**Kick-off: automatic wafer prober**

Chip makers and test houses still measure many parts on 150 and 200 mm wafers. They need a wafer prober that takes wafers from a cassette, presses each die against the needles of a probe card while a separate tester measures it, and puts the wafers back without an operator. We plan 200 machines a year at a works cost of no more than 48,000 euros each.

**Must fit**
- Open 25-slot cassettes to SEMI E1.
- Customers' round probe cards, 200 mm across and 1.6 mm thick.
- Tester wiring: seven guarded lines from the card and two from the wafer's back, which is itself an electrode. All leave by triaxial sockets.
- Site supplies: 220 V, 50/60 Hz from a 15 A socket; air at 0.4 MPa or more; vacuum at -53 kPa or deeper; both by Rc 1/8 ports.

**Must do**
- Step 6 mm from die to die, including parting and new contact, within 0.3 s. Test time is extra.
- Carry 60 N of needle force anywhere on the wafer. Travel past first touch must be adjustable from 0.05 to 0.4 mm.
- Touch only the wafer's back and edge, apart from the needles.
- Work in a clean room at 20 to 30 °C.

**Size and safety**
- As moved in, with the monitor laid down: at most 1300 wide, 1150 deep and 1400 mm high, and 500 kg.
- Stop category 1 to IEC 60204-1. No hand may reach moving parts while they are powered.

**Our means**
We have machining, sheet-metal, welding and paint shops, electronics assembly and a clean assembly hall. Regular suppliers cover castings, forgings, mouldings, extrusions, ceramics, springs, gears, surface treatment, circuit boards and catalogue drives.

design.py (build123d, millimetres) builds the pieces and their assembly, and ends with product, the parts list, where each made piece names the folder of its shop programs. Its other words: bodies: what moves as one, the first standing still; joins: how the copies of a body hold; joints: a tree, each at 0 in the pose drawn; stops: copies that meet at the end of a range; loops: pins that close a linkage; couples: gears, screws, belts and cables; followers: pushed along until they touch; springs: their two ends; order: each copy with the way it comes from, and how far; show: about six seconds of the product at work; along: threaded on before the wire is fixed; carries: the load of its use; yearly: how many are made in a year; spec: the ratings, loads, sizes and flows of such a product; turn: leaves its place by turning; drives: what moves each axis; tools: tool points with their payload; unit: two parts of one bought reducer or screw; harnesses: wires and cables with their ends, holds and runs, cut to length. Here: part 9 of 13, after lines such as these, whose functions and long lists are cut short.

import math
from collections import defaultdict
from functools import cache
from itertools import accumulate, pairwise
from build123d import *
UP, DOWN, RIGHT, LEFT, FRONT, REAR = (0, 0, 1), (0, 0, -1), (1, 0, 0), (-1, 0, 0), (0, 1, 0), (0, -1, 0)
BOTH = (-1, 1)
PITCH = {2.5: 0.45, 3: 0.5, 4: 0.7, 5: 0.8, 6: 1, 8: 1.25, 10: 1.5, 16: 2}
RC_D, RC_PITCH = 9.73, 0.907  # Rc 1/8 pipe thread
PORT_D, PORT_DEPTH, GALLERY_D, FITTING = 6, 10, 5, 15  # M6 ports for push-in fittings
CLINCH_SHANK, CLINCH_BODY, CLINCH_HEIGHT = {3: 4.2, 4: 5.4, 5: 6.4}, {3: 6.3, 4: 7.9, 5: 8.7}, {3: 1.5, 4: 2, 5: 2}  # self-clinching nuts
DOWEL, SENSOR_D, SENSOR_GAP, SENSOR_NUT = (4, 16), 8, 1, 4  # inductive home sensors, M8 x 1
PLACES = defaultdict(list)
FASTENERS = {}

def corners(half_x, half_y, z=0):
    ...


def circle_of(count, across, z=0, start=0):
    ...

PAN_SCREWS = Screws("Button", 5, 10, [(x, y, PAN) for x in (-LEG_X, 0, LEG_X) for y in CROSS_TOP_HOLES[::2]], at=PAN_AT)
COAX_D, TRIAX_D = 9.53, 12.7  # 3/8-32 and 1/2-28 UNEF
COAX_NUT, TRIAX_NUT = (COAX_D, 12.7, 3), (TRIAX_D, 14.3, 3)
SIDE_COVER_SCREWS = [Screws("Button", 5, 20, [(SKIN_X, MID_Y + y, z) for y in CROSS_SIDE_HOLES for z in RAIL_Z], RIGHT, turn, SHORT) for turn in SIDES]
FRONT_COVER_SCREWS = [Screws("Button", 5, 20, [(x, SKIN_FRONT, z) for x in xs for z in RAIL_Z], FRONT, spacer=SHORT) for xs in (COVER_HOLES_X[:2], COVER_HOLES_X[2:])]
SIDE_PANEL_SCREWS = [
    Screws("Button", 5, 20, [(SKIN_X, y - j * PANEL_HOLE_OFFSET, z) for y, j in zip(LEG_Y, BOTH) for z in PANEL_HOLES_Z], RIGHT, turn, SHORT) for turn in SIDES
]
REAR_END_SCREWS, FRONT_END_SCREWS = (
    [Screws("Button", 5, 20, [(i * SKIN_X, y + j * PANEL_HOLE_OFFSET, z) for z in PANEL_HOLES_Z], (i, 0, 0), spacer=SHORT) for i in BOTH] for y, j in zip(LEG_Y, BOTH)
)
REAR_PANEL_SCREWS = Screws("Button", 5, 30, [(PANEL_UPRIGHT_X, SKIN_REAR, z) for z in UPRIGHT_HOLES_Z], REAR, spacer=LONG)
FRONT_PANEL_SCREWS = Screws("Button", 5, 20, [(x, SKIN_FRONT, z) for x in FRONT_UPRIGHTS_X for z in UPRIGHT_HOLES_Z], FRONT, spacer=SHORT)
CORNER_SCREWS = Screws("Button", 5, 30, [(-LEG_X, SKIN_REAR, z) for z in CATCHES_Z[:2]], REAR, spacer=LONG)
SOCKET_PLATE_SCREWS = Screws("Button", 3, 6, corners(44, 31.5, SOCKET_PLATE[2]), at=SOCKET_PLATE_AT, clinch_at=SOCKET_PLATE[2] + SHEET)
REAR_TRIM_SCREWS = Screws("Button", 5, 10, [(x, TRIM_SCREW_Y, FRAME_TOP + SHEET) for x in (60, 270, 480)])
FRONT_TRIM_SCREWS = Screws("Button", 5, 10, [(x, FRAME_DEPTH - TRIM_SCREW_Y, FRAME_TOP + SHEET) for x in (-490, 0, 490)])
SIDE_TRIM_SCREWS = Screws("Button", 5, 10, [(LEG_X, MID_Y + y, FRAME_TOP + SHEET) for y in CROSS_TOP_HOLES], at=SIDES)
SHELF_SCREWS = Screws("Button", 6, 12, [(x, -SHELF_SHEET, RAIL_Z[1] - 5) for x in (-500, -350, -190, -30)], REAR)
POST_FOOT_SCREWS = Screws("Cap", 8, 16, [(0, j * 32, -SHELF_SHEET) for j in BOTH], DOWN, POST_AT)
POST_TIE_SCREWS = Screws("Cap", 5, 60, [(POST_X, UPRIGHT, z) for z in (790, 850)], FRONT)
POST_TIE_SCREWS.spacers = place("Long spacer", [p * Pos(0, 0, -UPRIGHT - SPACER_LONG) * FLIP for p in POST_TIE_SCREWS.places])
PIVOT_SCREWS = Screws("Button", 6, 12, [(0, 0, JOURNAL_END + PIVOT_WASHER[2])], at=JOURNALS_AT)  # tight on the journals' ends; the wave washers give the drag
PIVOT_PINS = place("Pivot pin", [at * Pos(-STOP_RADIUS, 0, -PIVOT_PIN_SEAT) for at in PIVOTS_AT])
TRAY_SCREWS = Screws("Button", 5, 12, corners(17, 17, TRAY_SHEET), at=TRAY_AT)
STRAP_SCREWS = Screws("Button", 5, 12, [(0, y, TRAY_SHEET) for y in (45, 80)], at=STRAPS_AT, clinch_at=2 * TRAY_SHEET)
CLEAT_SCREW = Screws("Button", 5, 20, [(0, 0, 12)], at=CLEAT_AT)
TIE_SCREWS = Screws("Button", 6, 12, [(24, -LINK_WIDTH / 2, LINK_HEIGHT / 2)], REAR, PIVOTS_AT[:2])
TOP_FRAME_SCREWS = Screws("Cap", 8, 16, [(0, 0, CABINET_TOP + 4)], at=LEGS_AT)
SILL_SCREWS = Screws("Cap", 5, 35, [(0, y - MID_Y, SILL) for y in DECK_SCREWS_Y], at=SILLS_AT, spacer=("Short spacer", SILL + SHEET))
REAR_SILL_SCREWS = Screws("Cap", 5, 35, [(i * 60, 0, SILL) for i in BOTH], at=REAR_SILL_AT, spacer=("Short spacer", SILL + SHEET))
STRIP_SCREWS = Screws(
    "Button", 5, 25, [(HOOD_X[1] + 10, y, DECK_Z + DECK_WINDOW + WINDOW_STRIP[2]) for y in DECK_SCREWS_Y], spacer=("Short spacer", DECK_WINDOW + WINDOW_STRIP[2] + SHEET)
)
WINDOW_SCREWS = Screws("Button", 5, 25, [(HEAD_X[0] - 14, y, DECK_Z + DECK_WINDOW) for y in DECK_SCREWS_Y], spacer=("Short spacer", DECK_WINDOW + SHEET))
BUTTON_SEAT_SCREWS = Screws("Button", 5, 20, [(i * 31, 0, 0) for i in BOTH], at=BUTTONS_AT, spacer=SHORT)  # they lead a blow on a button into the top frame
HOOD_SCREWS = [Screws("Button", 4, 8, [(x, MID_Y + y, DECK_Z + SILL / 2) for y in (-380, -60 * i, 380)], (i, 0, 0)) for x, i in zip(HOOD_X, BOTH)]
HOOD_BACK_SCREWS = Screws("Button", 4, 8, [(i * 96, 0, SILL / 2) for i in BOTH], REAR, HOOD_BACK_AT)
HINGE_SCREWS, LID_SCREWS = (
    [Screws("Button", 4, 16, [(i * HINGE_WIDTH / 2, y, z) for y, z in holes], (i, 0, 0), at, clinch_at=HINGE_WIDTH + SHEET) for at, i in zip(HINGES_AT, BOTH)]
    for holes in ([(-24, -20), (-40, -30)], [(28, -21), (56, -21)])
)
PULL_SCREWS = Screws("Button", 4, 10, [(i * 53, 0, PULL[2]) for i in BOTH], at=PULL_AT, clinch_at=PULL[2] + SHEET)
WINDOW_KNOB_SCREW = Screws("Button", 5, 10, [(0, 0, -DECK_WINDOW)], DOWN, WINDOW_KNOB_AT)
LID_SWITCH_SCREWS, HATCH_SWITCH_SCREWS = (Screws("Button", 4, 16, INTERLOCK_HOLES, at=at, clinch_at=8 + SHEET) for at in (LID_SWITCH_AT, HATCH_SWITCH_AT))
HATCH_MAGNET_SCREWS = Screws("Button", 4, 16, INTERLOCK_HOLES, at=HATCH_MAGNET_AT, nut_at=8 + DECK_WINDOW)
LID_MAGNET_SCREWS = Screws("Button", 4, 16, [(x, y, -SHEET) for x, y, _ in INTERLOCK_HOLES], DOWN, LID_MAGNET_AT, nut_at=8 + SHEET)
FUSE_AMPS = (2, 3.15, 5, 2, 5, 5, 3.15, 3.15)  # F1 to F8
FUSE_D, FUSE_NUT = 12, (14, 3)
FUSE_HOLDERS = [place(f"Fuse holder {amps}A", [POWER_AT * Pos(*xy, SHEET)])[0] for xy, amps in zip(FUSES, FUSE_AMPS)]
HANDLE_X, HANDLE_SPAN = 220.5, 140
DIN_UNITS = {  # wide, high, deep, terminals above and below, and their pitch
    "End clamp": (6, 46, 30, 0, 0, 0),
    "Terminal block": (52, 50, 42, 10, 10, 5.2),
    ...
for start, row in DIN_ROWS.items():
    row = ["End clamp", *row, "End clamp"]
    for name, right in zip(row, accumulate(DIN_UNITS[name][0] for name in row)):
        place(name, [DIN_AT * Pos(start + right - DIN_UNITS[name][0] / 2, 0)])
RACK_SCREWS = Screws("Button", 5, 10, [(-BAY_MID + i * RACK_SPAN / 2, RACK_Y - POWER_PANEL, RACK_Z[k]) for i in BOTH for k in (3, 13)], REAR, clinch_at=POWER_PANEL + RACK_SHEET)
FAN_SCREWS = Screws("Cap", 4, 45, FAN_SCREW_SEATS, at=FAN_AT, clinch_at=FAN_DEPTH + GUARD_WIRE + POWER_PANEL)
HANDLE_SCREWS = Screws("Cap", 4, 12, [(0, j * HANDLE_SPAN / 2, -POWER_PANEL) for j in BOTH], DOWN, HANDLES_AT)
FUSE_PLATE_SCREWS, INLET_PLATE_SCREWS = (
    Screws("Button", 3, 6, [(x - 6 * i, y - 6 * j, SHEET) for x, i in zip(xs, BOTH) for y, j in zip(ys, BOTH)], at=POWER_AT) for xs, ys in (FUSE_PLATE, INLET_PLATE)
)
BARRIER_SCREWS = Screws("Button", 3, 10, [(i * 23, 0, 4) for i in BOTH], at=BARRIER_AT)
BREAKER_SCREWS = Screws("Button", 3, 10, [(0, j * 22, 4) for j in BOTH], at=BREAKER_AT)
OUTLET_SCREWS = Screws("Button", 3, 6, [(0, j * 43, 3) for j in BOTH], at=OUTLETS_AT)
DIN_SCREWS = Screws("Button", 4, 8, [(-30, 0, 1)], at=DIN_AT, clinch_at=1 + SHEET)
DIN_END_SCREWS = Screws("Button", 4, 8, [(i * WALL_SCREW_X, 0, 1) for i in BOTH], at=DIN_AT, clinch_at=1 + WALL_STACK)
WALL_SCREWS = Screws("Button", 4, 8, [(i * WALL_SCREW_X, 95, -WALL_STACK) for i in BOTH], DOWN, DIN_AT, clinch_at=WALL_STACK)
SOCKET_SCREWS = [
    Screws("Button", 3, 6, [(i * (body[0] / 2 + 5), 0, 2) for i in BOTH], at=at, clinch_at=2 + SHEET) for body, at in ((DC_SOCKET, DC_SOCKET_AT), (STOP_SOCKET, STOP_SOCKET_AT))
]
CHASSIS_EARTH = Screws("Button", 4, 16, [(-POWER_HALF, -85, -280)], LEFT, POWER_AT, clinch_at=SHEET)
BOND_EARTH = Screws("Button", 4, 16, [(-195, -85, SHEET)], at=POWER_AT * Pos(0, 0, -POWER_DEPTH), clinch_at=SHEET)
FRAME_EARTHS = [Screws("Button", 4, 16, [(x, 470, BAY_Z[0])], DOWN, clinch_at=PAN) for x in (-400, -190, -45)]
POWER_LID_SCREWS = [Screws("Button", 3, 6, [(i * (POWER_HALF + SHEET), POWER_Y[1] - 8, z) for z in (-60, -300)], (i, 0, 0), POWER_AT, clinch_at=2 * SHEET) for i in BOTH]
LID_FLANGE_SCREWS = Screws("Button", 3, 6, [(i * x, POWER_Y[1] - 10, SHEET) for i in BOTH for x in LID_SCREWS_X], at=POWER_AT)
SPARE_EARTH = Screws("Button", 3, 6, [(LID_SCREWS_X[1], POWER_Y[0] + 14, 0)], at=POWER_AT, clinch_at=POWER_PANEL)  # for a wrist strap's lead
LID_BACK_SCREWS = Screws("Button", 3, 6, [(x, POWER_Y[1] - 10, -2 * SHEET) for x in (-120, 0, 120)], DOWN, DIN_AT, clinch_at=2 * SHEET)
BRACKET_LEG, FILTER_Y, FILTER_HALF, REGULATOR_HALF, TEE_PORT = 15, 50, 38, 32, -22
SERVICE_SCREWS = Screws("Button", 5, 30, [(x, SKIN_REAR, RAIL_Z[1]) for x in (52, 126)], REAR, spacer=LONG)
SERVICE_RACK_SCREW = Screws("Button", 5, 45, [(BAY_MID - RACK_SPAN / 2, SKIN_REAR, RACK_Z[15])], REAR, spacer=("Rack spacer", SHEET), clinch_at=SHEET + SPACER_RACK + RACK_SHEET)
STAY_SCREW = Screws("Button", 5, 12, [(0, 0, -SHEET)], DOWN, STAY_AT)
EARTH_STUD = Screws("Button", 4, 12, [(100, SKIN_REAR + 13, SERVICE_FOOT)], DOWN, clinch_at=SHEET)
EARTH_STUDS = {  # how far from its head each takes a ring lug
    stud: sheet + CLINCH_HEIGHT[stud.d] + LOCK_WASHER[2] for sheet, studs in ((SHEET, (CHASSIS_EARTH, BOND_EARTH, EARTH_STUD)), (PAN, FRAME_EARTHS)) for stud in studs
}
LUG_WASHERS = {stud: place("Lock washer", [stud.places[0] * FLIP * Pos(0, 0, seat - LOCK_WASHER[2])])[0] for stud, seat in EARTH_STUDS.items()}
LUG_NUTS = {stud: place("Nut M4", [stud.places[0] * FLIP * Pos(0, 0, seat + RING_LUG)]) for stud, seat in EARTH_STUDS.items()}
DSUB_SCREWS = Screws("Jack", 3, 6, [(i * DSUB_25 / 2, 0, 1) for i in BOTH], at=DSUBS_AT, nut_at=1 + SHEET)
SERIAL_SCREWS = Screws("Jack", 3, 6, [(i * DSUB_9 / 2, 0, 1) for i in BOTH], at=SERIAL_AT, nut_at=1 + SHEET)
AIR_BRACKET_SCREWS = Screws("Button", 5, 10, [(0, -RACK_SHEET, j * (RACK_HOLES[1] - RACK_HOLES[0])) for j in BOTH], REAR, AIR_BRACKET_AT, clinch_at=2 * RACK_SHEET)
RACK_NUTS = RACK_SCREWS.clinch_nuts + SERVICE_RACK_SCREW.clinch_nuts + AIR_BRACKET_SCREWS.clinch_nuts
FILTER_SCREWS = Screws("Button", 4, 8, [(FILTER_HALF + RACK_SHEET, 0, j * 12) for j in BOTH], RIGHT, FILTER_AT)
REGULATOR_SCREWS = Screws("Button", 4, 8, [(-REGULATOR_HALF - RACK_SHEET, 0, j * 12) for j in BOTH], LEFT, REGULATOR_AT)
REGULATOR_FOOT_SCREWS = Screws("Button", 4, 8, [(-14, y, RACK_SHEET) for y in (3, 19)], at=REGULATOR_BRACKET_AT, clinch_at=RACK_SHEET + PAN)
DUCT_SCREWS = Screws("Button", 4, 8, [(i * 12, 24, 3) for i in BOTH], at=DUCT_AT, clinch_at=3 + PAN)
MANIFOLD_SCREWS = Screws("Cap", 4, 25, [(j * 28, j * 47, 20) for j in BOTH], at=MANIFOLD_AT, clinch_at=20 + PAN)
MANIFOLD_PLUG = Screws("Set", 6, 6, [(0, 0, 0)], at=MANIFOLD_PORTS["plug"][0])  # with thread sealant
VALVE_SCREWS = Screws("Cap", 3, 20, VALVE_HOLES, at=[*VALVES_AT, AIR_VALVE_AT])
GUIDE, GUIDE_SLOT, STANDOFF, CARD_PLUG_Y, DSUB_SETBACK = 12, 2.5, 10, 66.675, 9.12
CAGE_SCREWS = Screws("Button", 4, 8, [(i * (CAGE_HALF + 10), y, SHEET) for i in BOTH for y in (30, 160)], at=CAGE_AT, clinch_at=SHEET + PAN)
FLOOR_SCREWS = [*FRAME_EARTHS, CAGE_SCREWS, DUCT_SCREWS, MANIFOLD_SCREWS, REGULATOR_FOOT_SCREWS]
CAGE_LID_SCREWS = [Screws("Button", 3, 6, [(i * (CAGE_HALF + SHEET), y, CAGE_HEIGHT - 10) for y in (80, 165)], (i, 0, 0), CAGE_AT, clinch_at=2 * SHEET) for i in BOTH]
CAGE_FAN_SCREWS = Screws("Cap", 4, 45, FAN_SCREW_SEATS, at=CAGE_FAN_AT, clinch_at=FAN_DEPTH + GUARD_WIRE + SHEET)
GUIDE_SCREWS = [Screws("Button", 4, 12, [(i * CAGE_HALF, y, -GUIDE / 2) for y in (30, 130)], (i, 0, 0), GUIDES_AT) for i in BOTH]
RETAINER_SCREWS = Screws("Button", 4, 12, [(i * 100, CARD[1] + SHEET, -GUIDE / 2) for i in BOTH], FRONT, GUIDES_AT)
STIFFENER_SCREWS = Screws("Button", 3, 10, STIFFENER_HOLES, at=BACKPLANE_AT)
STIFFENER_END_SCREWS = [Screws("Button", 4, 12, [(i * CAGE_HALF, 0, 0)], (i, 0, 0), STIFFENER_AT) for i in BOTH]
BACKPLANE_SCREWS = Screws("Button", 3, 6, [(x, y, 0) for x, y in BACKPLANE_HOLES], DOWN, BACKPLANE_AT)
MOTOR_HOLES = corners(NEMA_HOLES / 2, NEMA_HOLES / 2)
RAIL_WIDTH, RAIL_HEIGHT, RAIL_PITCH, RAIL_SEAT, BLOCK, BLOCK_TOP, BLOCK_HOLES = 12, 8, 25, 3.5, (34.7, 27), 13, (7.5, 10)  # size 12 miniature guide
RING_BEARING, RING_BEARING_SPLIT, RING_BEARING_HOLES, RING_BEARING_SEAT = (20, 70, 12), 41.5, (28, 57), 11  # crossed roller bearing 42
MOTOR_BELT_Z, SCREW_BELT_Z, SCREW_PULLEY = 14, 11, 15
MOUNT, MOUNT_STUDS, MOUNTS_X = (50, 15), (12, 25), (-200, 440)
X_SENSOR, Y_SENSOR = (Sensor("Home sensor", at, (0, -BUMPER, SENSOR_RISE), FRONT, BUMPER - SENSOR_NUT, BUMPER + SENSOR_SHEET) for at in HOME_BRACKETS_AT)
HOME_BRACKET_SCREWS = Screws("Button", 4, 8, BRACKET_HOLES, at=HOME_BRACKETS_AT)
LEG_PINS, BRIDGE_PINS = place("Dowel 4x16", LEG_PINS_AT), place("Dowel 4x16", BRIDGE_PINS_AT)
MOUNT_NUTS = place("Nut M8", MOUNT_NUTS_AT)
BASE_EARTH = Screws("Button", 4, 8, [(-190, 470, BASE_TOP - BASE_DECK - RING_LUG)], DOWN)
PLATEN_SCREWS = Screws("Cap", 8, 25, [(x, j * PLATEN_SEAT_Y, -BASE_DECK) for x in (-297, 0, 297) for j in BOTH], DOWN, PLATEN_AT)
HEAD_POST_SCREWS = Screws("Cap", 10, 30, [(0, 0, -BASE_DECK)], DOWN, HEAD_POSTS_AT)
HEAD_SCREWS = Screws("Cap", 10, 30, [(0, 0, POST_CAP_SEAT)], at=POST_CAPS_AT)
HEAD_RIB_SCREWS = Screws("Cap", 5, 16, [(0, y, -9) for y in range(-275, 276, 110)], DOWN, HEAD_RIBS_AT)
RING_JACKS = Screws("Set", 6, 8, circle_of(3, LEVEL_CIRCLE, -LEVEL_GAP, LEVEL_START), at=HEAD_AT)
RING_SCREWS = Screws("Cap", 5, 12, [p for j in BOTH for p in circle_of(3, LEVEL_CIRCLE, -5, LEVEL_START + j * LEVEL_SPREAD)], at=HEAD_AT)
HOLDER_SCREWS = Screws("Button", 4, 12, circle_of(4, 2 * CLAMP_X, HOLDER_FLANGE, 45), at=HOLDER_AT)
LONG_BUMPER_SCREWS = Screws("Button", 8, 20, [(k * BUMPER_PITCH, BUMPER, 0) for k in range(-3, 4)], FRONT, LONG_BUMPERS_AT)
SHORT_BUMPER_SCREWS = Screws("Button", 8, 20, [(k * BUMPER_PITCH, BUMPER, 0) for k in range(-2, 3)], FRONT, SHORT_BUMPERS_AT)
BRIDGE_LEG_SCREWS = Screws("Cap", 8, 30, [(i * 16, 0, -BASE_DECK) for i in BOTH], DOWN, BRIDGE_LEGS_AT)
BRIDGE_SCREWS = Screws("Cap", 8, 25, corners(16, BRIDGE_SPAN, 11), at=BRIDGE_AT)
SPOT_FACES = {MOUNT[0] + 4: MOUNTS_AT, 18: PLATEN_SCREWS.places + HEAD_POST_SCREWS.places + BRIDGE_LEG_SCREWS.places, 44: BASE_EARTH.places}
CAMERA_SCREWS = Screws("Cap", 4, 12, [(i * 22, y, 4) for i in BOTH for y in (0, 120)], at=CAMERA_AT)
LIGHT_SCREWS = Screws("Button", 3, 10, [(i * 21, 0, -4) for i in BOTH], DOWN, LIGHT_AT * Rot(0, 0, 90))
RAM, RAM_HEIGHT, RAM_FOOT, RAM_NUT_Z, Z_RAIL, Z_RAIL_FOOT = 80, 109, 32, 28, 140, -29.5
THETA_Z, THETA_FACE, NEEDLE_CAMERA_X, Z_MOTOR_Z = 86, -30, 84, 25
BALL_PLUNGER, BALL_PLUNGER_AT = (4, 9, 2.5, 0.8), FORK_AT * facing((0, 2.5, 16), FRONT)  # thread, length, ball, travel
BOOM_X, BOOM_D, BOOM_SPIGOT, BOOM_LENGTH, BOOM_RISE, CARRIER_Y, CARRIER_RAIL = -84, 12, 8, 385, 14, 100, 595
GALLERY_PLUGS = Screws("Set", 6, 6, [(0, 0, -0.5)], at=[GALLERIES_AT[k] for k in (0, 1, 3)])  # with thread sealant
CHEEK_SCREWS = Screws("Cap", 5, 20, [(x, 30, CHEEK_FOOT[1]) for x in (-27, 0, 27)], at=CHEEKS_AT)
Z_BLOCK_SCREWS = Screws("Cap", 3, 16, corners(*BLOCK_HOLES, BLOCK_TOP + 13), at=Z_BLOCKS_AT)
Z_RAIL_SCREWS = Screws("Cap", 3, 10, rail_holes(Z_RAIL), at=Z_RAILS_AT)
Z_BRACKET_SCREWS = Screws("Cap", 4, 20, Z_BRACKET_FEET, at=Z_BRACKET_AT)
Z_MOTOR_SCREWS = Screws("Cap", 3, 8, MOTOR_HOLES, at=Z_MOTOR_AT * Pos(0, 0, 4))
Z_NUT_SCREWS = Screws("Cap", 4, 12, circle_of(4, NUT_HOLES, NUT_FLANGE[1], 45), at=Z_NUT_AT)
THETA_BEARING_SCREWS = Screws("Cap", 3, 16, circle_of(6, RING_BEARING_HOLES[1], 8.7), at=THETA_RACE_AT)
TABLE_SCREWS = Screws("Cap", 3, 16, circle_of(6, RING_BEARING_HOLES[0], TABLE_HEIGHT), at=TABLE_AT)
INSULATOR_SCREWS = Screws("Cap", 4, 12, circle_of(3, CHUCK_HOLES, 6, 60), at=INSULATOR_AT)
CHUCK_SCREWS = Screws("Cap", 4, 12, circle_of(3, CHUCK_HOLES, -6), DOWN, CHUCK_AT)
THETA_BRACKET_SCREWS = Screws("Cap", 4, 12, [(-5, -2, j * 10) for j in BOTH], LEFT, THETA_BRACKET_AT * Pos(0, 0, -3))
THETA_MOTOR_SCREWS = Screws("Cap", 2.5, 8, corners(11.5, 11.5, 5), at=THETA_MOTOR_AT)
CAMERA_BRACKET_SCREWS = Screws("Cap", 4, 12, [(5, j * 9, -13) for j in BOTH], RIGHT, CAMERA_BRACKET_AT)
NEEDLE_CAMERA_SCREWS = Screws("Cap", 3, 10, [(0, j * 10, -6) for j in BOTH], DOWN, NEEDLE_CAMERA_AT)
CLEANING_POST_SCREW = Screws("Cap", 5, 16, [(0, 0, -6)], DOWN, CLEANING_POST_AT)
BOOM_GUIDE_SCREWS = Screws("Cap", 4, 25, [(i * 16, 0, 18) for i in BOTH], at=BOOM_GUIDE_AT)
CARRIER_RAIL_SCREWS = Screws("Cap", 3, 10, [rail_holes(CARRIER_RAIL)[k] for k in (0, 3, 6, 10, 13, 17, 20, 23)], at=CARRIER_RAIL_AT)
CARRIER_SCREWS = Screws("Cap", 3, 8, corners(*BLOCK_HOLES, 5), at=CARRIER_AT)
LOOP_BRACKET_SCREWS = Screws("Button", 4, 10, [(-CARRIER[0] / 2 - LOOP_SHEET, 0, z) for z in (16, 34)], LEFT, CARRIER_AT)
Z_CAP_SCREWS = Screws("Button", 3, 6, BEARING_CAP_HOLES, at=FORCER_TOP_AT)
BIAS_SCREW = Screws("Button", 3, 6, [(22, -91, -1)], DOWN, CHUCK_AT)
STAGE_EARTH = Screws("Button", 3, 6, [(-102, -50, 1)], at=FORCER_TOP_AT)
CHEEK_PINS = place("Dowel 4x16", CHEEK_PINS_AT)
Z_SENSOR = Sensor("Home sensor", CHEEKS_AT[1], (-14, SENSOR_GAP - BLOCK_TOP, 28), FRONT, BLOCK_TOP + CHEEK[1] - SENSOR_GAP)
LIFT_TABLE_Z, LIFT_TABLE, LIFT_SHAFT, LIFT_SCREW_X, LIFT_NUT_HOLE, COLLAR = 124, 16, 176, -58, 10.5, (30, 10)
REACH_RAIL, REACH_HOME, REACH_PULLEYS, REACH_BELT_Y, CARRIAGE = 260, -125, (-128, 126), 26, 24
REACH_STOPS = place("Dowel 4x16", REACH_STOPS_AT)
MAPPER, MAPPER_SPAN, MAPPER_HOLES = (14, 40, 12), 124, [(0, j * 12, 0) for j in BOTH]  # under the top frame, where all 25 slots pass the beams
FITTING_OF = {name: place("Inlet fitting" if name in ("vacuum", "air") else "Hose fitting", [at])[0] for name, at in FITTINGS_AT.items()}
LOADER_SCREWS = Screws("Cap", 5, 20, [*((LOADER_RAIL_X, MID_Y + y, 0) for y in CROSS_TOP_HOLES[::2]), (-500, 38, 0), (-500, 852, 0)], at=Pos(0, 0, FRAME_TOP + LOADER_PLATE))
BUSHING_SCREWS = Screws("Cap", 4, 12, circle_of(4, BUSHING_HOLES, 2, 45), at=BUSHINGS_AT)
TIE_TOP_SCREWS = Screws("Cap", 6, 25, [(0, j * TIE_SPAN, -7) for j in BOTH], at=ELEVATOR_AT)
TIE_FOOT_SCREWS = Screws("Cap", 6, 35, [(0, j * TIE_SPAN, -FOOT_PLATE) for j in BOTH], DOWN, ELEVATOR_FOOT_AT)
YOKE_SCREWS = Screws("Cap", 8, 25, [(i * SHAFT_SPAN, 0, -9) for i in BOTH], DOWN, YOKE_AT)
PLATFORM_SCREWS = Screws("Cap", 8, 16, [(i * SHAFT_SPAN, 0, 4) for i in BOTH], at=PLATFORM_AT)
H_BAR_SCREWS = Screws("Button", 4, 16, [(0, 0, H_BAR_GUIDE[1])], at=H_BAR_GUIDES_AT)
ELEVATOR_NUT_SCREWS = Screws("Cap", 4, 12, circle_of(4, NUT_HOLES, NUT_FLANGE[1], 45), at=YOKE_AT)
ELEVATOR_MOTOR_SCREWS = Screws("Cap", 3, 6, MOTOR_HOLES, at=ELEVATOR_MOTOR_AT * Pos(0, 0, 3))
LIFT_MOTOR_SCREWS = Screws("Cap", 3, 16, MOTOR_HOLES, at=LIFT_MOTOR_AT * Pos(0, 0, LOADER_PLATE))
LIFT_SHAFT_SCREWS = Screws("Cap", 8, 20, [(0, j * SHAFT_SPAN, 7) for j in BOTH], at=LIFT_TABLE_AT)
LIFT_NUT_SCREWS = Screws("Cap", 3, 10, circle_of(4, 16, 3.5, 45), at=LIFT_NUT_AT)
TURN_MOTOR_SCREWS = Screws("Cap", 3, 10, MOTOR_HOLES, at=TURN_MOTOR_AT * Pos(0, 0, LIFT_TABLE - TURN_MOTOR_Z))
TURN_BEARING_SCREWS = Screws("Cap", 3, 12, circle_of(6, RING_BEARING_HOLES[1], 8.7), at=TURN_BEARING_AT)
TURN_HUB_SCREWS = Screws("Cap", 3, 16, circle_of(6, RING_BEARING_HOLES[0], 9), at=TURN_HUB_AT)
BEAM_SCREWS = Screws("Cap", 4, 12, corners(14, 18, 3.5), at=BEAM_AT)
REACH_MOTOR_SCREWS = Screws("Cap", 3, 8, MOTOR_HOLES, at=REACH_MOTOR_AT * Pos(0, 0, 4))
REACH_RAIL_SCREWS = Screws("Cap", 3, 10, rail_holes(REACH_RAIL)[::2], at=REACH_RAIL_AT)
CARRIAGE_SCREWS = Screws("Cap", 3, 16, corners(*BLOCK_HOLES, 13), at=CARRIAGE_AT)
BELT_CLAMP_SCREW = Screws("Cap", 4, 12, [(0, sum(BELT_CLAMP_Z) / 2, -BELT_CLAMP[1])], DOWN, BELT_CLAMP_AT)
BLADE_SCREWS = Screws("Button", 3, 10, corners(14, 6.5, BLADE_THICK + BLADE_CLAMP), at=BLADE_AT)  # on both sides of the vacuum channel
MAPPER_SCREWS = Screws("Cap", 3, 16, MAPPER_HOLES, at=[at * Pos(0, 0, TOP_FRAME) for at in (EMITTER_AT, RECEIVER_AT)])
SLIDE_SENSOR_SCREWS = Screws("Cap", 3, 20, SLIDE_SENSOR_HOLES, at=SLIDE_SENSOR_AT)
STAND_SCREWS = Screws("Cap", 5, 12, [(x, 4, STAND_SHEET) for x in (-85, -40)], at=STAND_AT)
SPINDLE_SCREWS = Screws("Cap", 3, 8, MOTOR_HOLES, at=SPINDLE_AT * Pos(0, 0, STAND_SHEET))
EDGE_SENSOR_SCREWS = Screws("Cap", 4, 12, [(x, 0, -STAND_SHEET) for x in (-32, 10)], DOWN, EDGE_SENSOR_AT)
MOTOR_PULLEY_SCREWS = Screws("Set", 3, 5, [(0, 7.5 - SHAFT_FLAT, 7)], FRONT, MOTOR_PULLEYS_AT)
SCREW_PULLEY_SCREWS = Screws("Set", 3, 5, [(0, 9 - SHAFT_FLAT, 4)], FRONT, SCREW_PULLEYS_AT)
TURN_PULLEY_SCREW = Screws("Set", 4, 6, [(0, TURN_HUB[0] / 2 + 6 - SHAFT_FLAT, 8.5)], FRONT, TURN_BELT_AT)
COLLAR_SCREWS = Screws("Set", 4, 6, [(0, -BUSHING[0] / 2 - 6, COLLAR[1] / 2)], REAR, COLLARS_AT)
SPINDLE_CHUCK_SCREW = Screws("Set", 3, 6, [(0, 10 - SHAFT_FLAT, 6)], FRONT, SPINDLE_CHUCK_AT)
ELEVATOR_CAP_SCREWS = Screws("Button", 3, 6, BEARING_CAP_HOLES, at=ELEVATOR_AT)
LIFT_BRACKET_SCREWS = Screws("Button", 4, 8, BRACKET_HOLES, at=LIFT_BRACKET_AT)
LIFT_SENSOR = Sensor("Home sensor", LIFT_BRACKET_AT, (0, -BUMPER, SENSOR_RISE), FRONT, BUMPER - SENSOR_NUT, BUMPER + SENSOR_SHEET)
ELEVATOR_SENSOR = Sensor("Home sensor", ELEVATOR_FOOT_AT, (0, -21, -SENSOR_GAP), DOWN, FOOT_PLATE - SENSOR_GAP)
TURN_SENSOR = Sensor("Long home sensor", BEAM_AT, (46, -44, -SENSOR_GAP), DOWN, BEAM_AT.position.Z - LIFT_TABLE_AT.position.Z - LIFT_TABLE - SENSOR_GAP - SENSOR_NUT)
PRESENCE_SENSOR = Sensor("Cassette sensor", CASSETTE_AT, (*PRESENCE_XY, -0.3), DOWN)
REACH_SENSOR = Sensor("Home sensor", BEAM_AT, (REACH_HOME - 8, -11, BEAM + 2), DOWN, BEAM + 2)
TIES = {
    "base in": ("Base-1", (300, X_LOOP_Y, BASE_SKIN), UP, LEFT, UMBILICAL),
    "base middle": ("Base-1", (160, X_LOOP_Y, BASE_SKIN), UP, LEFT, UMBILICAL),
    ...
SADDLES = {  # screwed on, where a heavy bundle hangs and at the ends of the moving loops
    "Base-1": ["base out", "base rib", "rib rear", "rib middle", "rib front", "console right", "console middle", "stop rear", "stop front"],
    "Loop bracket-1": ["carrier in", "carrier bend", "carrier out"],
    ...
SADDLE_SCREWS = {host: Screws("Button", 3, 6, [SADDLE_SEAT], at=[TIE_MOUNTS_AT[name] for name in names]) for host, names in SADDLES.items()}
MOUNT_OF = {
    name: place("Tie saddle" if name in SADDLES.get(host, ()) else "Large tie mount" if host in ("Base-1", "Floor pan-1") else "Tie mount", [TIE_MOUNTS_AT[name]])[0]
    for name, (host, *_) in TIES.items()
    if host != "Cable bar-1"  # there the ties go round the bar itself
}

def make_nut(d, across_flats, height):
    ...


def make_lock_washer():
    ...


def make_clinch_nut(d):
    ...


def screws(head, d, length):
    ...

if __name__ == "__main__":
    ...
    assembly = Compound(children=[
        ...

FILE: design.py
        *[at * make_clinch_nut(5) for at in PLACES["Clinch nut M5"]],  # Clinch nut M5
        *[at * make_lock_washer() for at in PLACES["Lock washer"]],  # Lock washer
        *[at * make_nut(3, 5.5, 2.4) for at in PLACES["Nut M3"]],  # Nut M3
        *[at * make_nut(4, 7, 3.2) for at in PLACES["Nut M4"]],  # Nut M4
        *[at * make_nut(8, 13, 6.8) for at in PLACES["Nut M8"]],  # Nut M8
        *screws("Button", 3, 6),  # Button screw M3x6
        *screws("Button", 3, 10),  # Button screw M3x10
        *screws("Button", 4, 8),  # Button screw M4x8
        *screws("Button", 4, 10),  # Button screw M4x10
        *screws("Button", 4, 12),  # Button screw M4x12
        *screws("Button", 4, 16),  # Button screw M4x16
        *screws("Button", 5, 10),  # Button screw M5x10
        *screws("Button", 5, 12),  # Button screw M5x12
        *screws("Button", 5, 20),  # Button screw M5x20
        *screws("Button", 5, 25),  # Button screw M5x25
        *screws("Button", 5, 30),  # Button screw M5x30
        *screws("Button", 5, 45),  # Button screw M5x45
        *screws("Button", 6, 12),  # Button screw M6x12
        *screws("Button", 8, 20),  # Button screw M8x20
        *screws("Cap", 2.5, 8),  # Cap screw M2.5x8
        *screws("Cap", 3, 6),  # Cap screw M3x6
        *screws("Cap", 3, 8),  # Cap screw M3x8
        *screws("Cap", 3, 10),  # Cap screw M3x10
        *screws("Cap", 3, 12),  # Cap screw M3x12
        *screws("Cap", 3, 16),  # Cap screw M3x16
        *screws("Cap", 3, 20),  # Cap screw M3x20
        *screws("Cap", 4, 12),  # Cap screw M4x12
        *screws("Cap", 4, 20),  # Cap screw M4x20
        *screws("Cap", 4, 25),  # Cap screw M4x25
        *screws("Cap", 4, 45),  # Cap screw M4x45
        *screws("Cap", 5, 12),  # Cap screw M5x12
        *screws("Cap", 5, 16),  # Cap screw M5x16
        *screws("Cap", 5, 20),  # Cap screw M5x20
        *screws("Cap", 5, 35),  # Cap screw M5x35
        *screws("Cap", 5, 60),  # Cap screw M5x60
        *screws("Cap", 6, 25),  # Cap screw M6x25
        *screws("Cap", 6, 35),  # Cap screw M6x35
        *screws("Cap", 8, 16),  # Cap screw M8x16
        *screws("Cap", 8, 20),  # Cap screw M8x20
        *screws("Cap", 8, 25),  # Cap screw M8x25
        *screws("Cap", 8, 30),  # Cap screw M8x30
        *screws("Cap", 10, 30),  # Cap screw M10x30
        *screws("Set", 3, 5),  # Set screw M3x5
        *screws("Set", 3, 6),  # Set screw M3x6
        *screws("Set", 4, 6),  # Set screw M4x6
        *screws("Set", 6, 6),  # Set screw M6x6
        *screws("Set", 6, 8),  # Set screw M6x8
        *screws("Jack", 3, 6),  # Jack screw M3x6
    ])


# Pieces

CREAM, ORANGE, YELLOW_ZINC = "#e9e5dc paint", "#e2834e paint", "#b9c7a0 zinc steel"
BLACK, GREY, BLACK_ANODISED = "black plastic", "#4a4f5c plastic", "#1b1b1f anodised aluminium"
S235, DC01, AL6061, AL5052, TOOLING_PLATE = "mild steel S235", "steel DC01", "aluminium 6061-T6", "aluminium 5052-H32", "aluminium tooling plate"


def made(material, finish, *names, **more):
    return {name: {"folder": name.lower().replace(" ", "_"), "material": material, "finish": finish, **more} for name in names}


def bought(what, finish, grams, threads=(), **more):
    return {"bought": what, "finish": finish, "grams": grams, **({"threads": list(threads)} if threads else {}), **more}


def thread(male, d, start, end, pitch=None):
    """From start to end, which are points or stations on z."""
    start, end = (list(p) if isinstance(p, (tuple, Vector)) else [0, 0, p] for p in (start, end))
    return {"male": male, "d": d, "pitch": pitch or PITCH[d], "from": start, "to": end}

def tapped(d, mouths, way, depth):
    return [thread(False, d, Vector(p), Vector(p) + Vector(way) * depth) for p in mouths]


MOTOR_THREADS = tapped(3, MOTOR_HOLES, DOWN, 5)
BLOCK_THREADS = tapped(3, corners(*BLOCK_HOLES, BLOCK_TOP), DOWN, 3.5)
HINGE_UNIT = "torque hinge 3 N m with 80 degree stop"
MONITOR_UNIT = "17 inch LCD monitor with stand, VGA and picture-in-picture video input, 24 V 25 W"
TOWER_UNIT = "signal tower, 2 lamps on a pole, 24 V 5 W"
FAN_UNIT = "axial fan 120 x 38 with brushless motor, 24 V 6 W"
BREAKER_UNIT = "two-pole rocker circuit breaker 250 V 10 A, with remote trip coil"
VACUUM_GAUGE_UNIT = "panel vacuum gauge 40, 0 to -100 kPa"
AIR_GAUGE_UNIT = "pressure gauge 40, 0 to 1 MPa, R 1/8"
FILTER_UNIT = "filter regulator 5 um, 0.05 to 0.85 MPa, with bowl guard"
REGULATOR_UNIT = "precision air regulator 0.01 to 0.4 MPa"
STEPPER_UNIT = "stepper motor NEMA 17 x 40, 0.4 N m, 24 V 1.7 A"
ELEVATOR_MOTOR_UNIT = "stepper motor NEMA 17 x 48 with power-off brake, 0.5 N m, 24 V 2 A"
LIFT_UNIT = "stepper motor NEMA 17 with lead screw Tr8 x 2 and nut, 24 V 1.7 A"
SPINDLE_UNIT = "hollow-shaft stepper motor NEMA 17 with vacuum union, 0.35 N m, 24 V 1.5 A"
THETA_UNIT = "captive linear stepper actuator NEMA 11 with encoder, 60 N, 24 V 0.7 A"
Z_SCREW_UNIT, ELEVATOR_SCREW_UNIT = "ball screw 12 x 2, 144 long, with flanged nut", "ball screw 12 x 4, 413 long, with flanged nut"
ROLLER_UNIT = "crossed roller bearing 20 x 70 x 12 with mounting holes, preloaded"
IDLER_UNIT = "idler pulley 2GT 20 teeth on a ball bearing stud"
GUIDE_UNITS = {
    axis: (length, f"miniature linear guide 12 x {length}{kind}")
    for axis, length, kind in (("Carrier", CARRIER_RAIL, ", oiled, without preload or seals"), ("Z", Z_RAIL, " with two preloaded blocks"), ("Reach", REACH_RAIL, ""))
}

PIECES = {
    **made(S235, YELLOW_ZINC, "Leg", "Foot plate", "Leg cap", "Cross rail", "Centre post", "Cable bar", "Panel upright", "Post upright", "Panel stay"),
    **made(S235, YELLOW_ZINC, "Rear bottom rail", "Front bottom rail", "Rear top rail", "Front top rail"),
    **made(DC01, YELLOW_ZINC, "Rack rail", "Power panel", "Fuse plate", "Inlet plate", "Power chassis", "Power lid", "Card cage", "Cage lid", "Card retainer"),
    **made(DC01, "zinc steel", "Air bracket", "Regulator bracket", "Sensor bracket", "Bearing cap"),
    **made(DC01, "#55584f zinc steel", "Floor pan"),
    **made(DC01, CREAM, "Side cover", "Front cover", "Corner cover", "Side panel", "Rear panel", "Step end", "Front panel", "Service panel"),
    **made(DC01, CREAM, "Shelf", "Shelf stiffener", "Tray strap", "Keyboard tray", "Monitor tray", "Hood shell", "Hood back"),
    **made(S235, CREAM, "Post", inside="blackened steel"),
    **made(S235, CREAM, "Post foot", "Post cap"),
    **made(AL6061, "#d6ccb0 paint", "Lower arm", "Upper arm", "Swivel"),
    **made(DC01, ORANGE, "Rear trim", "Front trim", "Side trim", "Loader deck", "Bridge deck"),
    **made(TOOLING_PLATE, ORANGE, "Top frame", "Head plate"),
    **made(AL6061, "#d5d9e6 anodised aluminium", "Insert ring", inside=BLACK_ANODISED),
    **made(AL6061, BLACK_ANODISED, "Loader plate", "Card clamp", "Card stiffener", "Head rib"),
    **made(AL5052, "aluminium", "Window strip"),
    **made(AL5052, CREAM, "Hood lid", "Socket plate"),
    **made(AL5052, BLACK_ANODISED, "Prealigner stand", "Loop bracket"),
    **made(AL6061, "aluminium", "Hood sill", "Rear sill", "Backplane rail", "Valve manifold", "Bridge", "Bridge leg", "Z ram", "Theta table", "Elevator foot", "Elevator yoke"),
    **made(AL6061, "aluminium", "Cassette platform", "Lift table", "Turn hub", "Arm beam", "Arm carriage", "Belt clamp", "Cleaning post"),
    **made(AL6061, BLACK_ANODISED, "Head washer", "Card holder", "Forcer", "Z cheek", "Z motor bracket", "Theta bracket", "Camera bracket", "Umbilical carrier", "Boom guide"),
    **made(AL6061, "nickel", "Chuck"),
    **made("cast iron GJL-300", "black paint", "Base"),
    **made(S235, "blackened steel", "Platen", "Head post"),
    **made(S235, "steel", "Platen tile"),
    **made("stainless steel 303", "stainless steel", "Plunger", "Tie rod"),
    **made("stainless steel 304", "stainless steel", "Pin ring", "Cable tube", "Blade clamp"),
    **made("steel C45", "nickel", "Pivot journal"),
    **made("hardened shaft steel", "steel", "Elevator shaft", "Lift shaft"),
    **made("bronze CuSn12", "bronze", "Theta fork"),
    **made("electrical steel NO20", "steel", "Motor core"),
    **made("copper winding", "copper", "Motor coil"),
    **made("insulation winding", "#e4d9b4 plastic", "Coil former"),
    **made("cast epoxy", BLACK, "Motor potting"),
    **made("ceramic Al2O3", "white ceramic", "Chuck insulator", "Wafer blade"),
    **made("polyimide film", "#b8741a plastic", "Blade seal"),
    **made("acetal (POM)", BLACK, "Friction washer", "Card guide", "Cassette guide"),
    **made("UHMW-PE", BLACK, "Long bumper", "Short bumper"),
    **made("PEEK", "#b9a88a plastic", "Spindle chuck", "Lift pin"),
    **made("PC ESD", "#6f7590 plastic", "Deck window", "Deck hatch"),
    **made("FR4", "green plastic", "Drive board", "Vision board", "Tester board", "Controller board"),
    **made("FR4", "#8a5524 plastic", "Backplane"),
    **made("FR4", BLACK, "Probe card"),
    "Levelling foot": bought("levelling foot M16, pad 80", "stainless steel", 620, [thread(True, 16, 32, 95)]),
    "Stop button": bought("emergency stop mushroom head 22 mm, twist release", "red plastic", 35, [thread(True, 22, 0, -12, 1.5)]),
    "Start button": bought("flush operator head 22 mm, spring return", "green plastic", 20, [thread(True, 22, 0, -12, 1.5)]),
    "Button nut": bought("ring nut M22 x 1.5", BLACK, 3, [thread(False, 22, 0, 6, 1.5)]),
    "Stop contacts": bought("emergency stop switch block with clip, 2 NC and 1 NO, 24 V 3 A", BLACK, 45),
    "Start contacts": bought("push button switch block with clip, 1 NO, 24 V 3 A", BLACK, 25),
    "Coax socket": bought("three-lug triaxial panel socket 3/8-32 with flat, shell earthed, guard insulated for 500 V", "nickel", 10, [thread(True, COAX_D, 0, -8, 0.794)]),
    "Triax socket": bought("three-lug triaxial panel socket 1/2-28 with flat, shell earthed, guard insulated for 500 V", "#8f8a7a nickel", 20, [thread(True, TRIAX_D, 0, -8, 0.907)]),
    "Coax nut": bought("serrated panel nut 3/8-32", "nickel", 1.7, [thread(False, COAX_D, 0, COAX_NUT[2], 0.794)]),
    "Triax nut": bought("serrated panel nut 1/2-28", "nickel", 1.3, [thread(False, TRIAX_D, 0, TRIAX_NUT[2], 0.907)]),
    "Rating label": bought("self-adhesive label 97 x 60", "#f0e83c plastic", 3, material="PVC"),
    "Cable cleat": bought("two-horn cable cleat", BLACK, 15),
    **dict.fromkeys(("Arm knob", "Card knob"), bought("ball knob 16 with M5 stud", "stainless steel", 20, [thread(True, 5, 0, -8)])),
    "Keyboard": bought("cordless keyboard with trackball", "#d8d4c8 plastic", 380, material="ABS"),
    "Hinge body": bought(HINGE_UNIT, "#77786f paint", 110),
    "Hinge leaf": bought(HINGE_UNIT, "#77786f paint", 110),
    "Lid pull": bought("flush pull 120 x 44", BLACK, 18, material="ABS"),
    "Window knob": bought("taper knob 22 x 35, M5", "#26307e plastic", 14, [thread(False, 5, 0, 9)]),
    "Lid switch": bought("coded magnetic interlock switch, 2 channels, 24 V 0.4 A", BLACK, 30),
    "Lid magnet": bought("coded actuating magnet 36 x 26 x 13", BLACK, 18),
    "Cable bush": bought("ribbed push-in cable bush 36", BLACK, 4, material="PA6"),
    "Monitor": bought(MONITOR_UNIT, "#30333f plastic", 2500),
    "Monitor stand": bought(MONITOR_UNIT, "#23252e plastic", 900),
    "Tower pole": bought(TOWER_UNIT, "white paint", 70),
    "Tower base": bought(TOWER_UNIT, BLACK, 170),
    "Smoked lens": bought(TOWER_UNIT, "#33363a plastic", 70),
    "Green lens": bought(TOWER_UNIT, "#3f9484 plastic", 70),
    "DIN rail": bought("top-hat rail 35 x 7.5 x 412", "zinc steel", 130),
    "End clamp": bought("screw-on end clamp for 35 mm top-hat rail", "grey plastic", 9),
    "DC socket": bought("Mini-Fit panel socket 2 x 6, 9 A", "white plastic", 10),
    "Stop socket": bought("Micro-Fit panel socket 2 x 4, 5 A", BLACK, 4),
    "Terminal block": bought("rail terminals, 10 ways with earth, 250 V 20 A, with spring clip", "grey plastic", 90),
    "Mains filter": bought("mains filter 250 V 10 A, with rail clip", "aluminium", 350),
    "Safety relay": bought(
        "safety relay, 2 channels with cross-fault check and monitored start, doubled contacts 8 A: 1 instant and 2 with 0.3 s off-delay, 24 V 2.5 W, with rail clip", "#e3c21c plastic", 360
    ),
    "Logic supply": bought("power supply 230 V to 5 V 60 W, with rail clip", "#33507a plastic", 330),
    "Stepper supply": bought("power supply 230 V to 24 V 240 W, with rail clip", "aluminium", 1000),
    "Forcer supply": bought("power supply 230 V to 36 V 480 W, with rail clip", "aluminium", 1500),
    "Fan frame": bought(FAN_UNIT, BLACK, 200),
    "Fan rotor": bought(FAN_UNIT, BLACK, 90),
    "Fan guard": bought("wire finger guard 120", "chrome", 40),
    "Rack handle": bought("bow handle 140, M4", "chrome", 90, tapped(4, [(0, j * HANDLE_SPAN / 2, 0) for j in BOTH], UP, 11)),
    **{f"Fuse holder {amps}A": bought(f"panel fuse holder M12 x 1 with flat, and slow fuse 5 x 20, 250 V {amps} A", "#4b3535 plastic", 9, [thread(True, FUSE_D, 0, -10, 1)]) for amps in FUSE_AMPS},
    "Fuse holder nut": bought("serrated panel nut M12 x 1", "nickel", 1.4, [thread(False, FUSE_D, 0, FUSE_NUT[1], 1)]),
    "Barrier strip": bought("feed-through barrier strip, 4 ways, 24 V 10 A", BLACK, 30),
    "Outlet strip": bought("outlet block 3 x IEC 60320 F, 250 V 10 A", "#1c2a36 plastic", 60),
    "Breaker": bought(BREAKER_UNIT, BLACK, 60),
    "Breaker rocker": bought(BREAKER_UNIT, "white plastic", 3),
    "Cord gland": bought("cable gland M20 x 1.5", BLACK, 12, [thread(True, 20, 0, -10, 1.5)]),
    "Mains plug": bought("mains plug 250 V 15 A", BLACK, 110),
    "Tie mount": bought("self-adhesive cable tie mount 12.5", BLACK, 0.7, material="PA6"),
    "Large tie mount": bought("self-adhesive cable tie mount 28", BLACK, 1.8, material="PA6"),
    "Tie saddle": bought("screw-on cable tie mount 17.5 x 10, M3", BLACK, 0.7, material="PA6"),
    "Gland nut": bought("lock nut M20 x 1.5", BLACK, 2, [thread(False, 20, 0, 5, 1.5)]),
    "Card socket": bought("DIN 41612 C socket, 64 ways, solder pins", "grey plastic", 14),
    "Card plug": bought("DIN 41612 C angled plug, 64 ways, solder pins", "grey plastic", 12),
    "Tester plug": bought("D-sub 25 panel plug", "nickel", 14),
    "Bus socket": bought("D-sub 25 panel socket with moulded-on lead", "#3a3632 plastic", 14),
    "Serial socket": bought("D-sub 9 panel socket", "#3a3632 plastic", 7),
    "Jack screw M3x6": bought("D-sub female screwlock 4-40 UNC, stud M3 x 6", "nickel", 1, [thread(True, 3, 0, -6)]),
    **{
        f"{kind} bulkhead": bought(f"bulkhead union Rc 1/8 to {hose} mm push-in", "nickel", 30, [thread(True, 14, 0, -12, 1), thread(False, RC_D, 14, 5, RC_PITCH)])
        for kind, hose in (("Air", 8), ("Vacuum", 6))
    },
    "Bulkhead nut": bought("lock nut M14 x 1", "nickel", 4, [thread(False, 14, 0, 4, 1)]),
    "Vacuum gauge": bought(VACUUM_GAUGE_UNIT, GREY, 80, [thread(True, 40, 0, -14, 1.5)]),
    "Vacuum dial": bought(VACUUM_GAUGE_UNIT, "white paint", 3),
    "Gauge nut": bought("ring nut M40 x 1.5", BLACK, 5, [thread(False, 40, 0, 6, 1.5)]),
    "Filter body": bought(
        FILTER_UNIT, "#2f8fb8 paint", 450, [*tapped(4, [(FILTER_HALF, 0, j * 12) for j in BOTH], LEFT, 7), thread(False, RC_D, (-FILTER_HALF, 0, 5), (9 - FILTER_HALF, 0, 5), RC_PITCH)]
    ),
    "Filter plug": bought(FILTER_UNIT, "brass", 8),
    "Filter bonnet": bought(FILTER_UNIT, BLACK, 180),
    "Filter bowl": bought(FILTER_UNIT, "#c9cad2 paint", 170),
    "Gauge tee": bought("gauge tee R 1/8 with 8 mm push-in outlet", "nickel", 45, [thread(True, RC_D, (0, 0, 0), (7, 0, 0), RC_PITCH), thread(False, RC_D, (TEE_PORT, -9, 0), (TEE_PORT, -1, 0), RC_PITCH)]),
    "Bearing regulator": bought(
        REGULATOR_UNIT, "#2a2d30 paint", 220, [*tapped(4, [(-REGULATOR_HALF, 0, j * 12) for j in BOTH], RIGHT, 7), thread(False, RC_D, (0, -18, -4), (0, -10, -4), RC_PITCH)]
    ),
    "Regulator knob": bought(REGULATOR_UNIT, "#a8322a plastic", 15),
    "Air gauge": bought(AIR_GAUGE_UNIT, "stainless steel", 60, [thread(True, RC_D, 0, -6, RC_PITCH)]),
    "Air dial": bought(AIR_GAUGE_UNIT, "white paint", 3),
    "Wire duct": bought("slotted wiring duct 40 x 25 with foot", GREY, 130),
    "Solenoid valve": bought("3/2 solenoid valve 15 mm for vacuum, vented through its cover, 24 V 1.5 W", "#2a2d30 plastic", 35),
    "Air valve": bought("3/2 solenoid valve 15 mm for 0.7 MPa, normally closed, vented through its cover, 24 V 1.5 W", "#2a2d30 plastic", 35),
    "Pressure switch": bought("air pressure switch 0.3 MPa, M6, 24 V 0.1 A", "nickel", 25, [thread(True, PORT_D, 0, -5)]),
    "Vacuum switch": bought("vacuum switch -30 kPa, M6, 24 V 0.1 A", "brass", 25, [thread(True, PORT_D, 0, -5)]),
    "Vacuum restrictor": bought("press-in restrictor 0.8", "brass", 0.2),
    "Inlet fitting": bought("push-in fitting M6 to 6 mm", "nickel", 6, [thread(True, PORT_D, 0, -5)]),
    "Rubber mount": bought(
        "anti-vibration mount 50 x 15, two M8 studs, 2 kN", "black rubber", 95, [thread(True, 8, 0, -MOUNT_STUDS[0]), thread(True, 8, MOUNT[1], MOUNT[1] + MOUNT_STUDS[1])], material="rubber NR"
    ),
    "Thumb screw": bought("flat knurled screw M5 x 16", "blackened steel", 12, [thread(True, 5, 0, -16)]),
    "Needle ring": bought("epoxy ring with 16 tungsten probe needles", "#30302c plastic", 5, material="cast epoxy"),
    "Alignment camera": bought("camera with right-angle 2x lens, 24 V 3 W", "black paint", 320),
    "Ring light": bought("LED ring light 52, 24 V 2 W", "black paint", 30),
    "Height sensor": bought("capacitive height sensor M8 x 1, 24 V 0.5 W", "stainless steel", 20, [thread(True, 8, 0, -25, 1)]),
    "Needle camera": bought("camera 29 x 29 with 4x lens, light and a cross-hair on its window, 24 V 3 W", "black paint", 90, tapped(3, [(0, j * 10, 0) for j in BOTH], UP, 5)),
    "Cleaning pad": bought("self-adhesive probe cleaning sheet, disc 29", "#c9b458 plastic", 0.7, material="PET"),
    "Chuck shim": bought("laminated shim washer 4.3 x 12 x 0.5", "stainless steel", 0.4),
    "Plunger bush": bought("PTFE-lined plain bush 5 x 7 x 6", "bronze", 0.8),
    "Pin spring": bought("compression spring 0.4 x 6.4, 7 turns, free length 24, stainless", "stainless steel", 0.15),
    "Umbilical boom": bought("hardened and ground stainless shaft 12 h6 x 385, one end stepped to 8 m6", "stainless steel", 325),
    "Boom bushing": bought("self-aligning linear ball bushing 12 x 22 x 32, without seals", "steel", 30),
    "Motor magnet": bought("NdFeB block magnet 40 x 12 x 6.35, thickness ground to 0.01", "nickel", 23),
    "Coil lead": bought("PTFE twin lead 2 x 0.25 mm2, 250 V 5 A", "white plastic", 0.7),
    "Motor socket": bought("Micro-Fit header 2 x 3 with long solder tails, 5 A", BLACK, 1.5),
    "Air orifice": bought("press-in jewel orifice 0.2", "brass", 0.2),
    "Hose fitting": bought("push-in fitting M6 to 4 mm", "nickel", 4, [thread(True, PORT_D, 0, -5)]),
    **{f"{axis} rail": bought(unit, "stainless steel", 0.65 * length) for axis, (length, unit) in GUIDE_UNITS.items()},
    **{f"{axis} block": bought(unit, "stainless steel", 34, BLOCK_THREADS) for axis, (_, unit) in GUIDE_UNITS.items()},
    "Z screw": bought(Z_SCREW_UNIT, "steel", 105, [thread(True, 8, -14, -20)]),
    "Z nut": bought(Z_SCREW_UNIT, "steel", 95),
    "Elevator screw": bought(ELEVATOR_SCREW_UNIT, "steel", 330, [thread(True, 8, SCREW_PULLEY, SCREW_PULLEY + 6)]),
    "Elevator nut": bought(ELEVATOR_SCREW_UNIT, "steel", 95),
    "Theta motor": bought(THETA_UNIT, "black paint", 150, tapped(2.5, corners(11.5, 11.5), DOWN, 3.9)),
    "Theta rod": bought(THETA_UNIT, "stainless steel", 8, [thread(True, 3, -THETA_FACE - 7, -THETA_FACE - 1)]),
    "Ball plunger": bought("ball plunger M4 x 9, 8 to 14 N", "stainless steel", 0.7, [thread(True, BALL_PLUNGER[0], BALL_PLUNGER[3], BALL_PLUNGER[1])]),
    "Stepper": bought(STEPPER_UNIT, "black paint", 280, MOTOR_THREADS),
    "Stepper shaft": bought(STEPPER_UNIT, "steel", 8),
    "Elevator motor": bought(ELEVATOR_MOTOR_UNIT, "black paint", 540, MOTOR_THREADS),
    "Elevator motor shaft": bought(ELEVATOR_MOTOR_UNIT, "steel", 8),
    "Lift motor": bought(LIFT_UNIT, "black paint", 240, MOTOR_THREADS),
    "Lift screw": bought(LIFT_UNIT, "stainless steel", 100),
    "Lift nut": bought(LIFT_UNIT, "brass", 12),
    "Spindle motor": bought(SPINDLE_UNIT, "black paint", 320, MOTOR_THREADS),
    "Spindle shaft": bought(SPINDLE_UNIT, "stainless steel", 16),
    "Motor pulley": bought("timing pulley 2GT 20 teeth, bore 5", "aluminium", 6, tapped(3, [(0, 8, 7)], REAR, 5.5)),
    "Screw pulley": bought("timing pulley 2GT 40 teeth, bore 8", "aluminium", 15, tapped(3, [(0, 9.5, 4)], REAR, 5.5)),
    "Turn pulley": bought("timing pulley 2GT 120 teeth, bore 56", "aluminium", 80, tapped(4, [(0, 35, 8.5)], REAR, 7)),
    "Idler stud": bought(IDLER_UNIT, "steel", 5, [thread(True, 5, 0, -7)]),
    "Idler pulley": bought(IDLER_UNIT, "aluminium", 4),
    "Screw belt": bought("timing belt 2GT 220 x 6", "black rubber", 2, material="rubber"),
    "Turn belt": bought("timing belt 2GT 312 x 6", "black rubber", 3, material="rubber"),
    "Reach belt": bought("timing belt 2GT 548 x 6", "black rubber", 5, material="rubber"),
    "Roller outer ring": bought(ROLLER_UNIT, "steel", 200),
    "Roller inner ring": bought(ROLLER_UNIT, "steel", 90, tapped(3, circle_of(6, RING_BEARING_HOLES[0], RING_BEARING[2]), DOWN, RING_BEARING[2])),
    "Ball bushing": bought("flanged linear ball bushing 16 x 28 x 70", "steel", 190),
    "Stop collar": bought("shaft collar 16", "blackened steel", 38, tapped(4, [(0, -COLLAR[0] / 2, COLLAR[1] / 2)], FRONT, 7)),
    "Home sensor": bought("inductive proximity sensor M8 x 35, 2 mm on all metals, 24 V 0.2 W", "stainless steel", 14, [thread(True, SENSOR_D, 1, X_SENSOR.length - 3, 1)]),
    "Long home sensor": bought("inductive proximity sensor M8 x 60, 2 mm on all metals, 24 V 0.2 W", "stainless steel", 18, [thread(True, SENSOR_D, 1, TURN_SENSOR.length - 3, 1)]),
    "Cassette sensor": bought("capacitive proximity sensor M8 x 35, 24 V 0.3 W", "stainless steel", 14, [thread(True, SENSOR_D, 1, PRESENCE_SENSOR.length - 3, 1)]),
    "Tube gland": bought("cable gland M8 x 1", "nickel", 7, [thread(True, SENSOR_D, 0, -5, 1)]),
    "Sensor nut": {"bought": "ISO4035 M8x1"},
    "Edge sensor": bought("through-beam line sensor 35 mm, 24 V 2 W", BLACK, 90, tapped(4, [(x, 0, 0) for x in (-32, 10)], UP, 9)),
    "Mapping emitter": bought("twin-beam light emitter, 24 V 0.5 W", BLACK, 12, tapped(3, MAPPER_HOLES, DOWN, 5)),
    "Mapping receiver": bought("twin-beam light receiver, 24 V 0.5 W", BLACK, 12, tapped(3, MAPPER_HOLES, DOWN, 5)),
    "Protrusion sensor": bought("retro-reflective laser sensor, class 1, 24 V 0.5 W", BLACK, 15),
    "Reflector": bought("self-adhesive reflector tape 30 x 30", "white plastic", 0.5, material="PVC"),
    "Cassette": bought("wafer cassette 200 mm, 25 slots", BLACK, 600, material="PP", prop=True),
    "Wafer": bought("silicon wafer 200", "#6d7280 chrome", 53, material="crystal silicon", prop=True),
    "Short spacer": bought("self-clinching spacer 6.2 x 10.5, knurled shank", "zinc steel", 5),
    "Long spacer": bought("self-clinching spacer 6.2 x 23.5, knurled shank", "zinc steel", 11),
    "Rack spacer": bought("self-clinching spacer 6.2 x 35.5, knurled shank", "zinc steel", 14),
    "Bearing inner ring": {"bought": "BEARING 608"},
    "Bearing outer ring": {"bought": "BEARING 608"},
    "Bearing nut": {"bought": "ISO4035 M8"},
    "Foot nut": {"bought": "ISO4035 M16"},
    "Nut M3": {"bought": "ISO4032 M3"},
    "Nut M4": {"bought": "ISO4032 M4"},
    "Nut M8": {"bought": "ISO4032 M8"},
    "Lock washer": bought("serrated lock washer 4.3, DIN 6798 A", "zinc steel", 0.15),
    "Pivot bush": bought("PTFE-lined steel-backed plain bush 16 x 18 x 20", "steel", 8),
    "Wave washer": bought("wave spring washer 16.5 x 22 x 0.3, free height 1.6, 120 N at 0.5", "blackened steel", 0.4),
    "Pivot washer": bought("washer 6.6 x 22 x 2, ISO 7094", "zinc steel", 5.4),
    **{f"Clinch nut M{d}": {"bought": f"CLINCH M{d}"} for d in CLINCH_SHANK},
    "Standoff": {"bought": f"STANDOFF M3x{STANDOFF}"},
    "Dowel 4x16": {"bought": "ISO2338 4x16"},
    "Pivot pin": bought("hardened dowel pin 8 x 24, ISO 8734", "steel", 9.4),
    "Z stop pin": bought("hardened dowel pin 8 x 24, ISO 8734", "steel", 9.4),
    "Card pin": {"bought": "ISO2338 3x6"},
    "Theta pin": {"bought": "ISO2338 5x20"},

    **{name: {"bought": standard} for name, standard in FASTENERS.items()},
}


# Bodies and joins


def each(name, count, first=1):
    return [f"{name}-{k}" for k in range(first, count + 1)]


def one(*names):
    return [f"{name}-1" for name in names]


def hardware(*patterns):
    return [copy for pattern in patterns for copy in pattern.copies + pattern.nuts + pattern.clinch_nuts]


def point(at, *local):
    return list((at * Pos(*local) if local else at).position)


def mounts_on(host):
    return [mount for name, mount in MOUNT_OF.items() if TIES[name][0] == host] + (SADDLE_SCREWS[host].copies if host in SADDLES else [])


def on_journal(k):
    return [f"Pivot journal-{k}", f"Wave washer-{k}", f"Pivot washer-{k}", PIVOT_SCREWS.copies[k - 1]]


RAIL_GEAR = [copy for _, copy in sorted((at.position.X, f"{name}-{k}") for name in DIN_UNITS for k, at in enumerate(PLACES[name], 1))]

BODIES = {
    "frame": ["Leg-1"],
    "carrier": [*one("Carrier block", "Umbilical carrier", "Umbilical boom", "Loop bracket"), *mounts_on("Loop bracket-1"), *hardware(CARRIER_SCREWS, LOOP_BRACKET_SCREWS)],
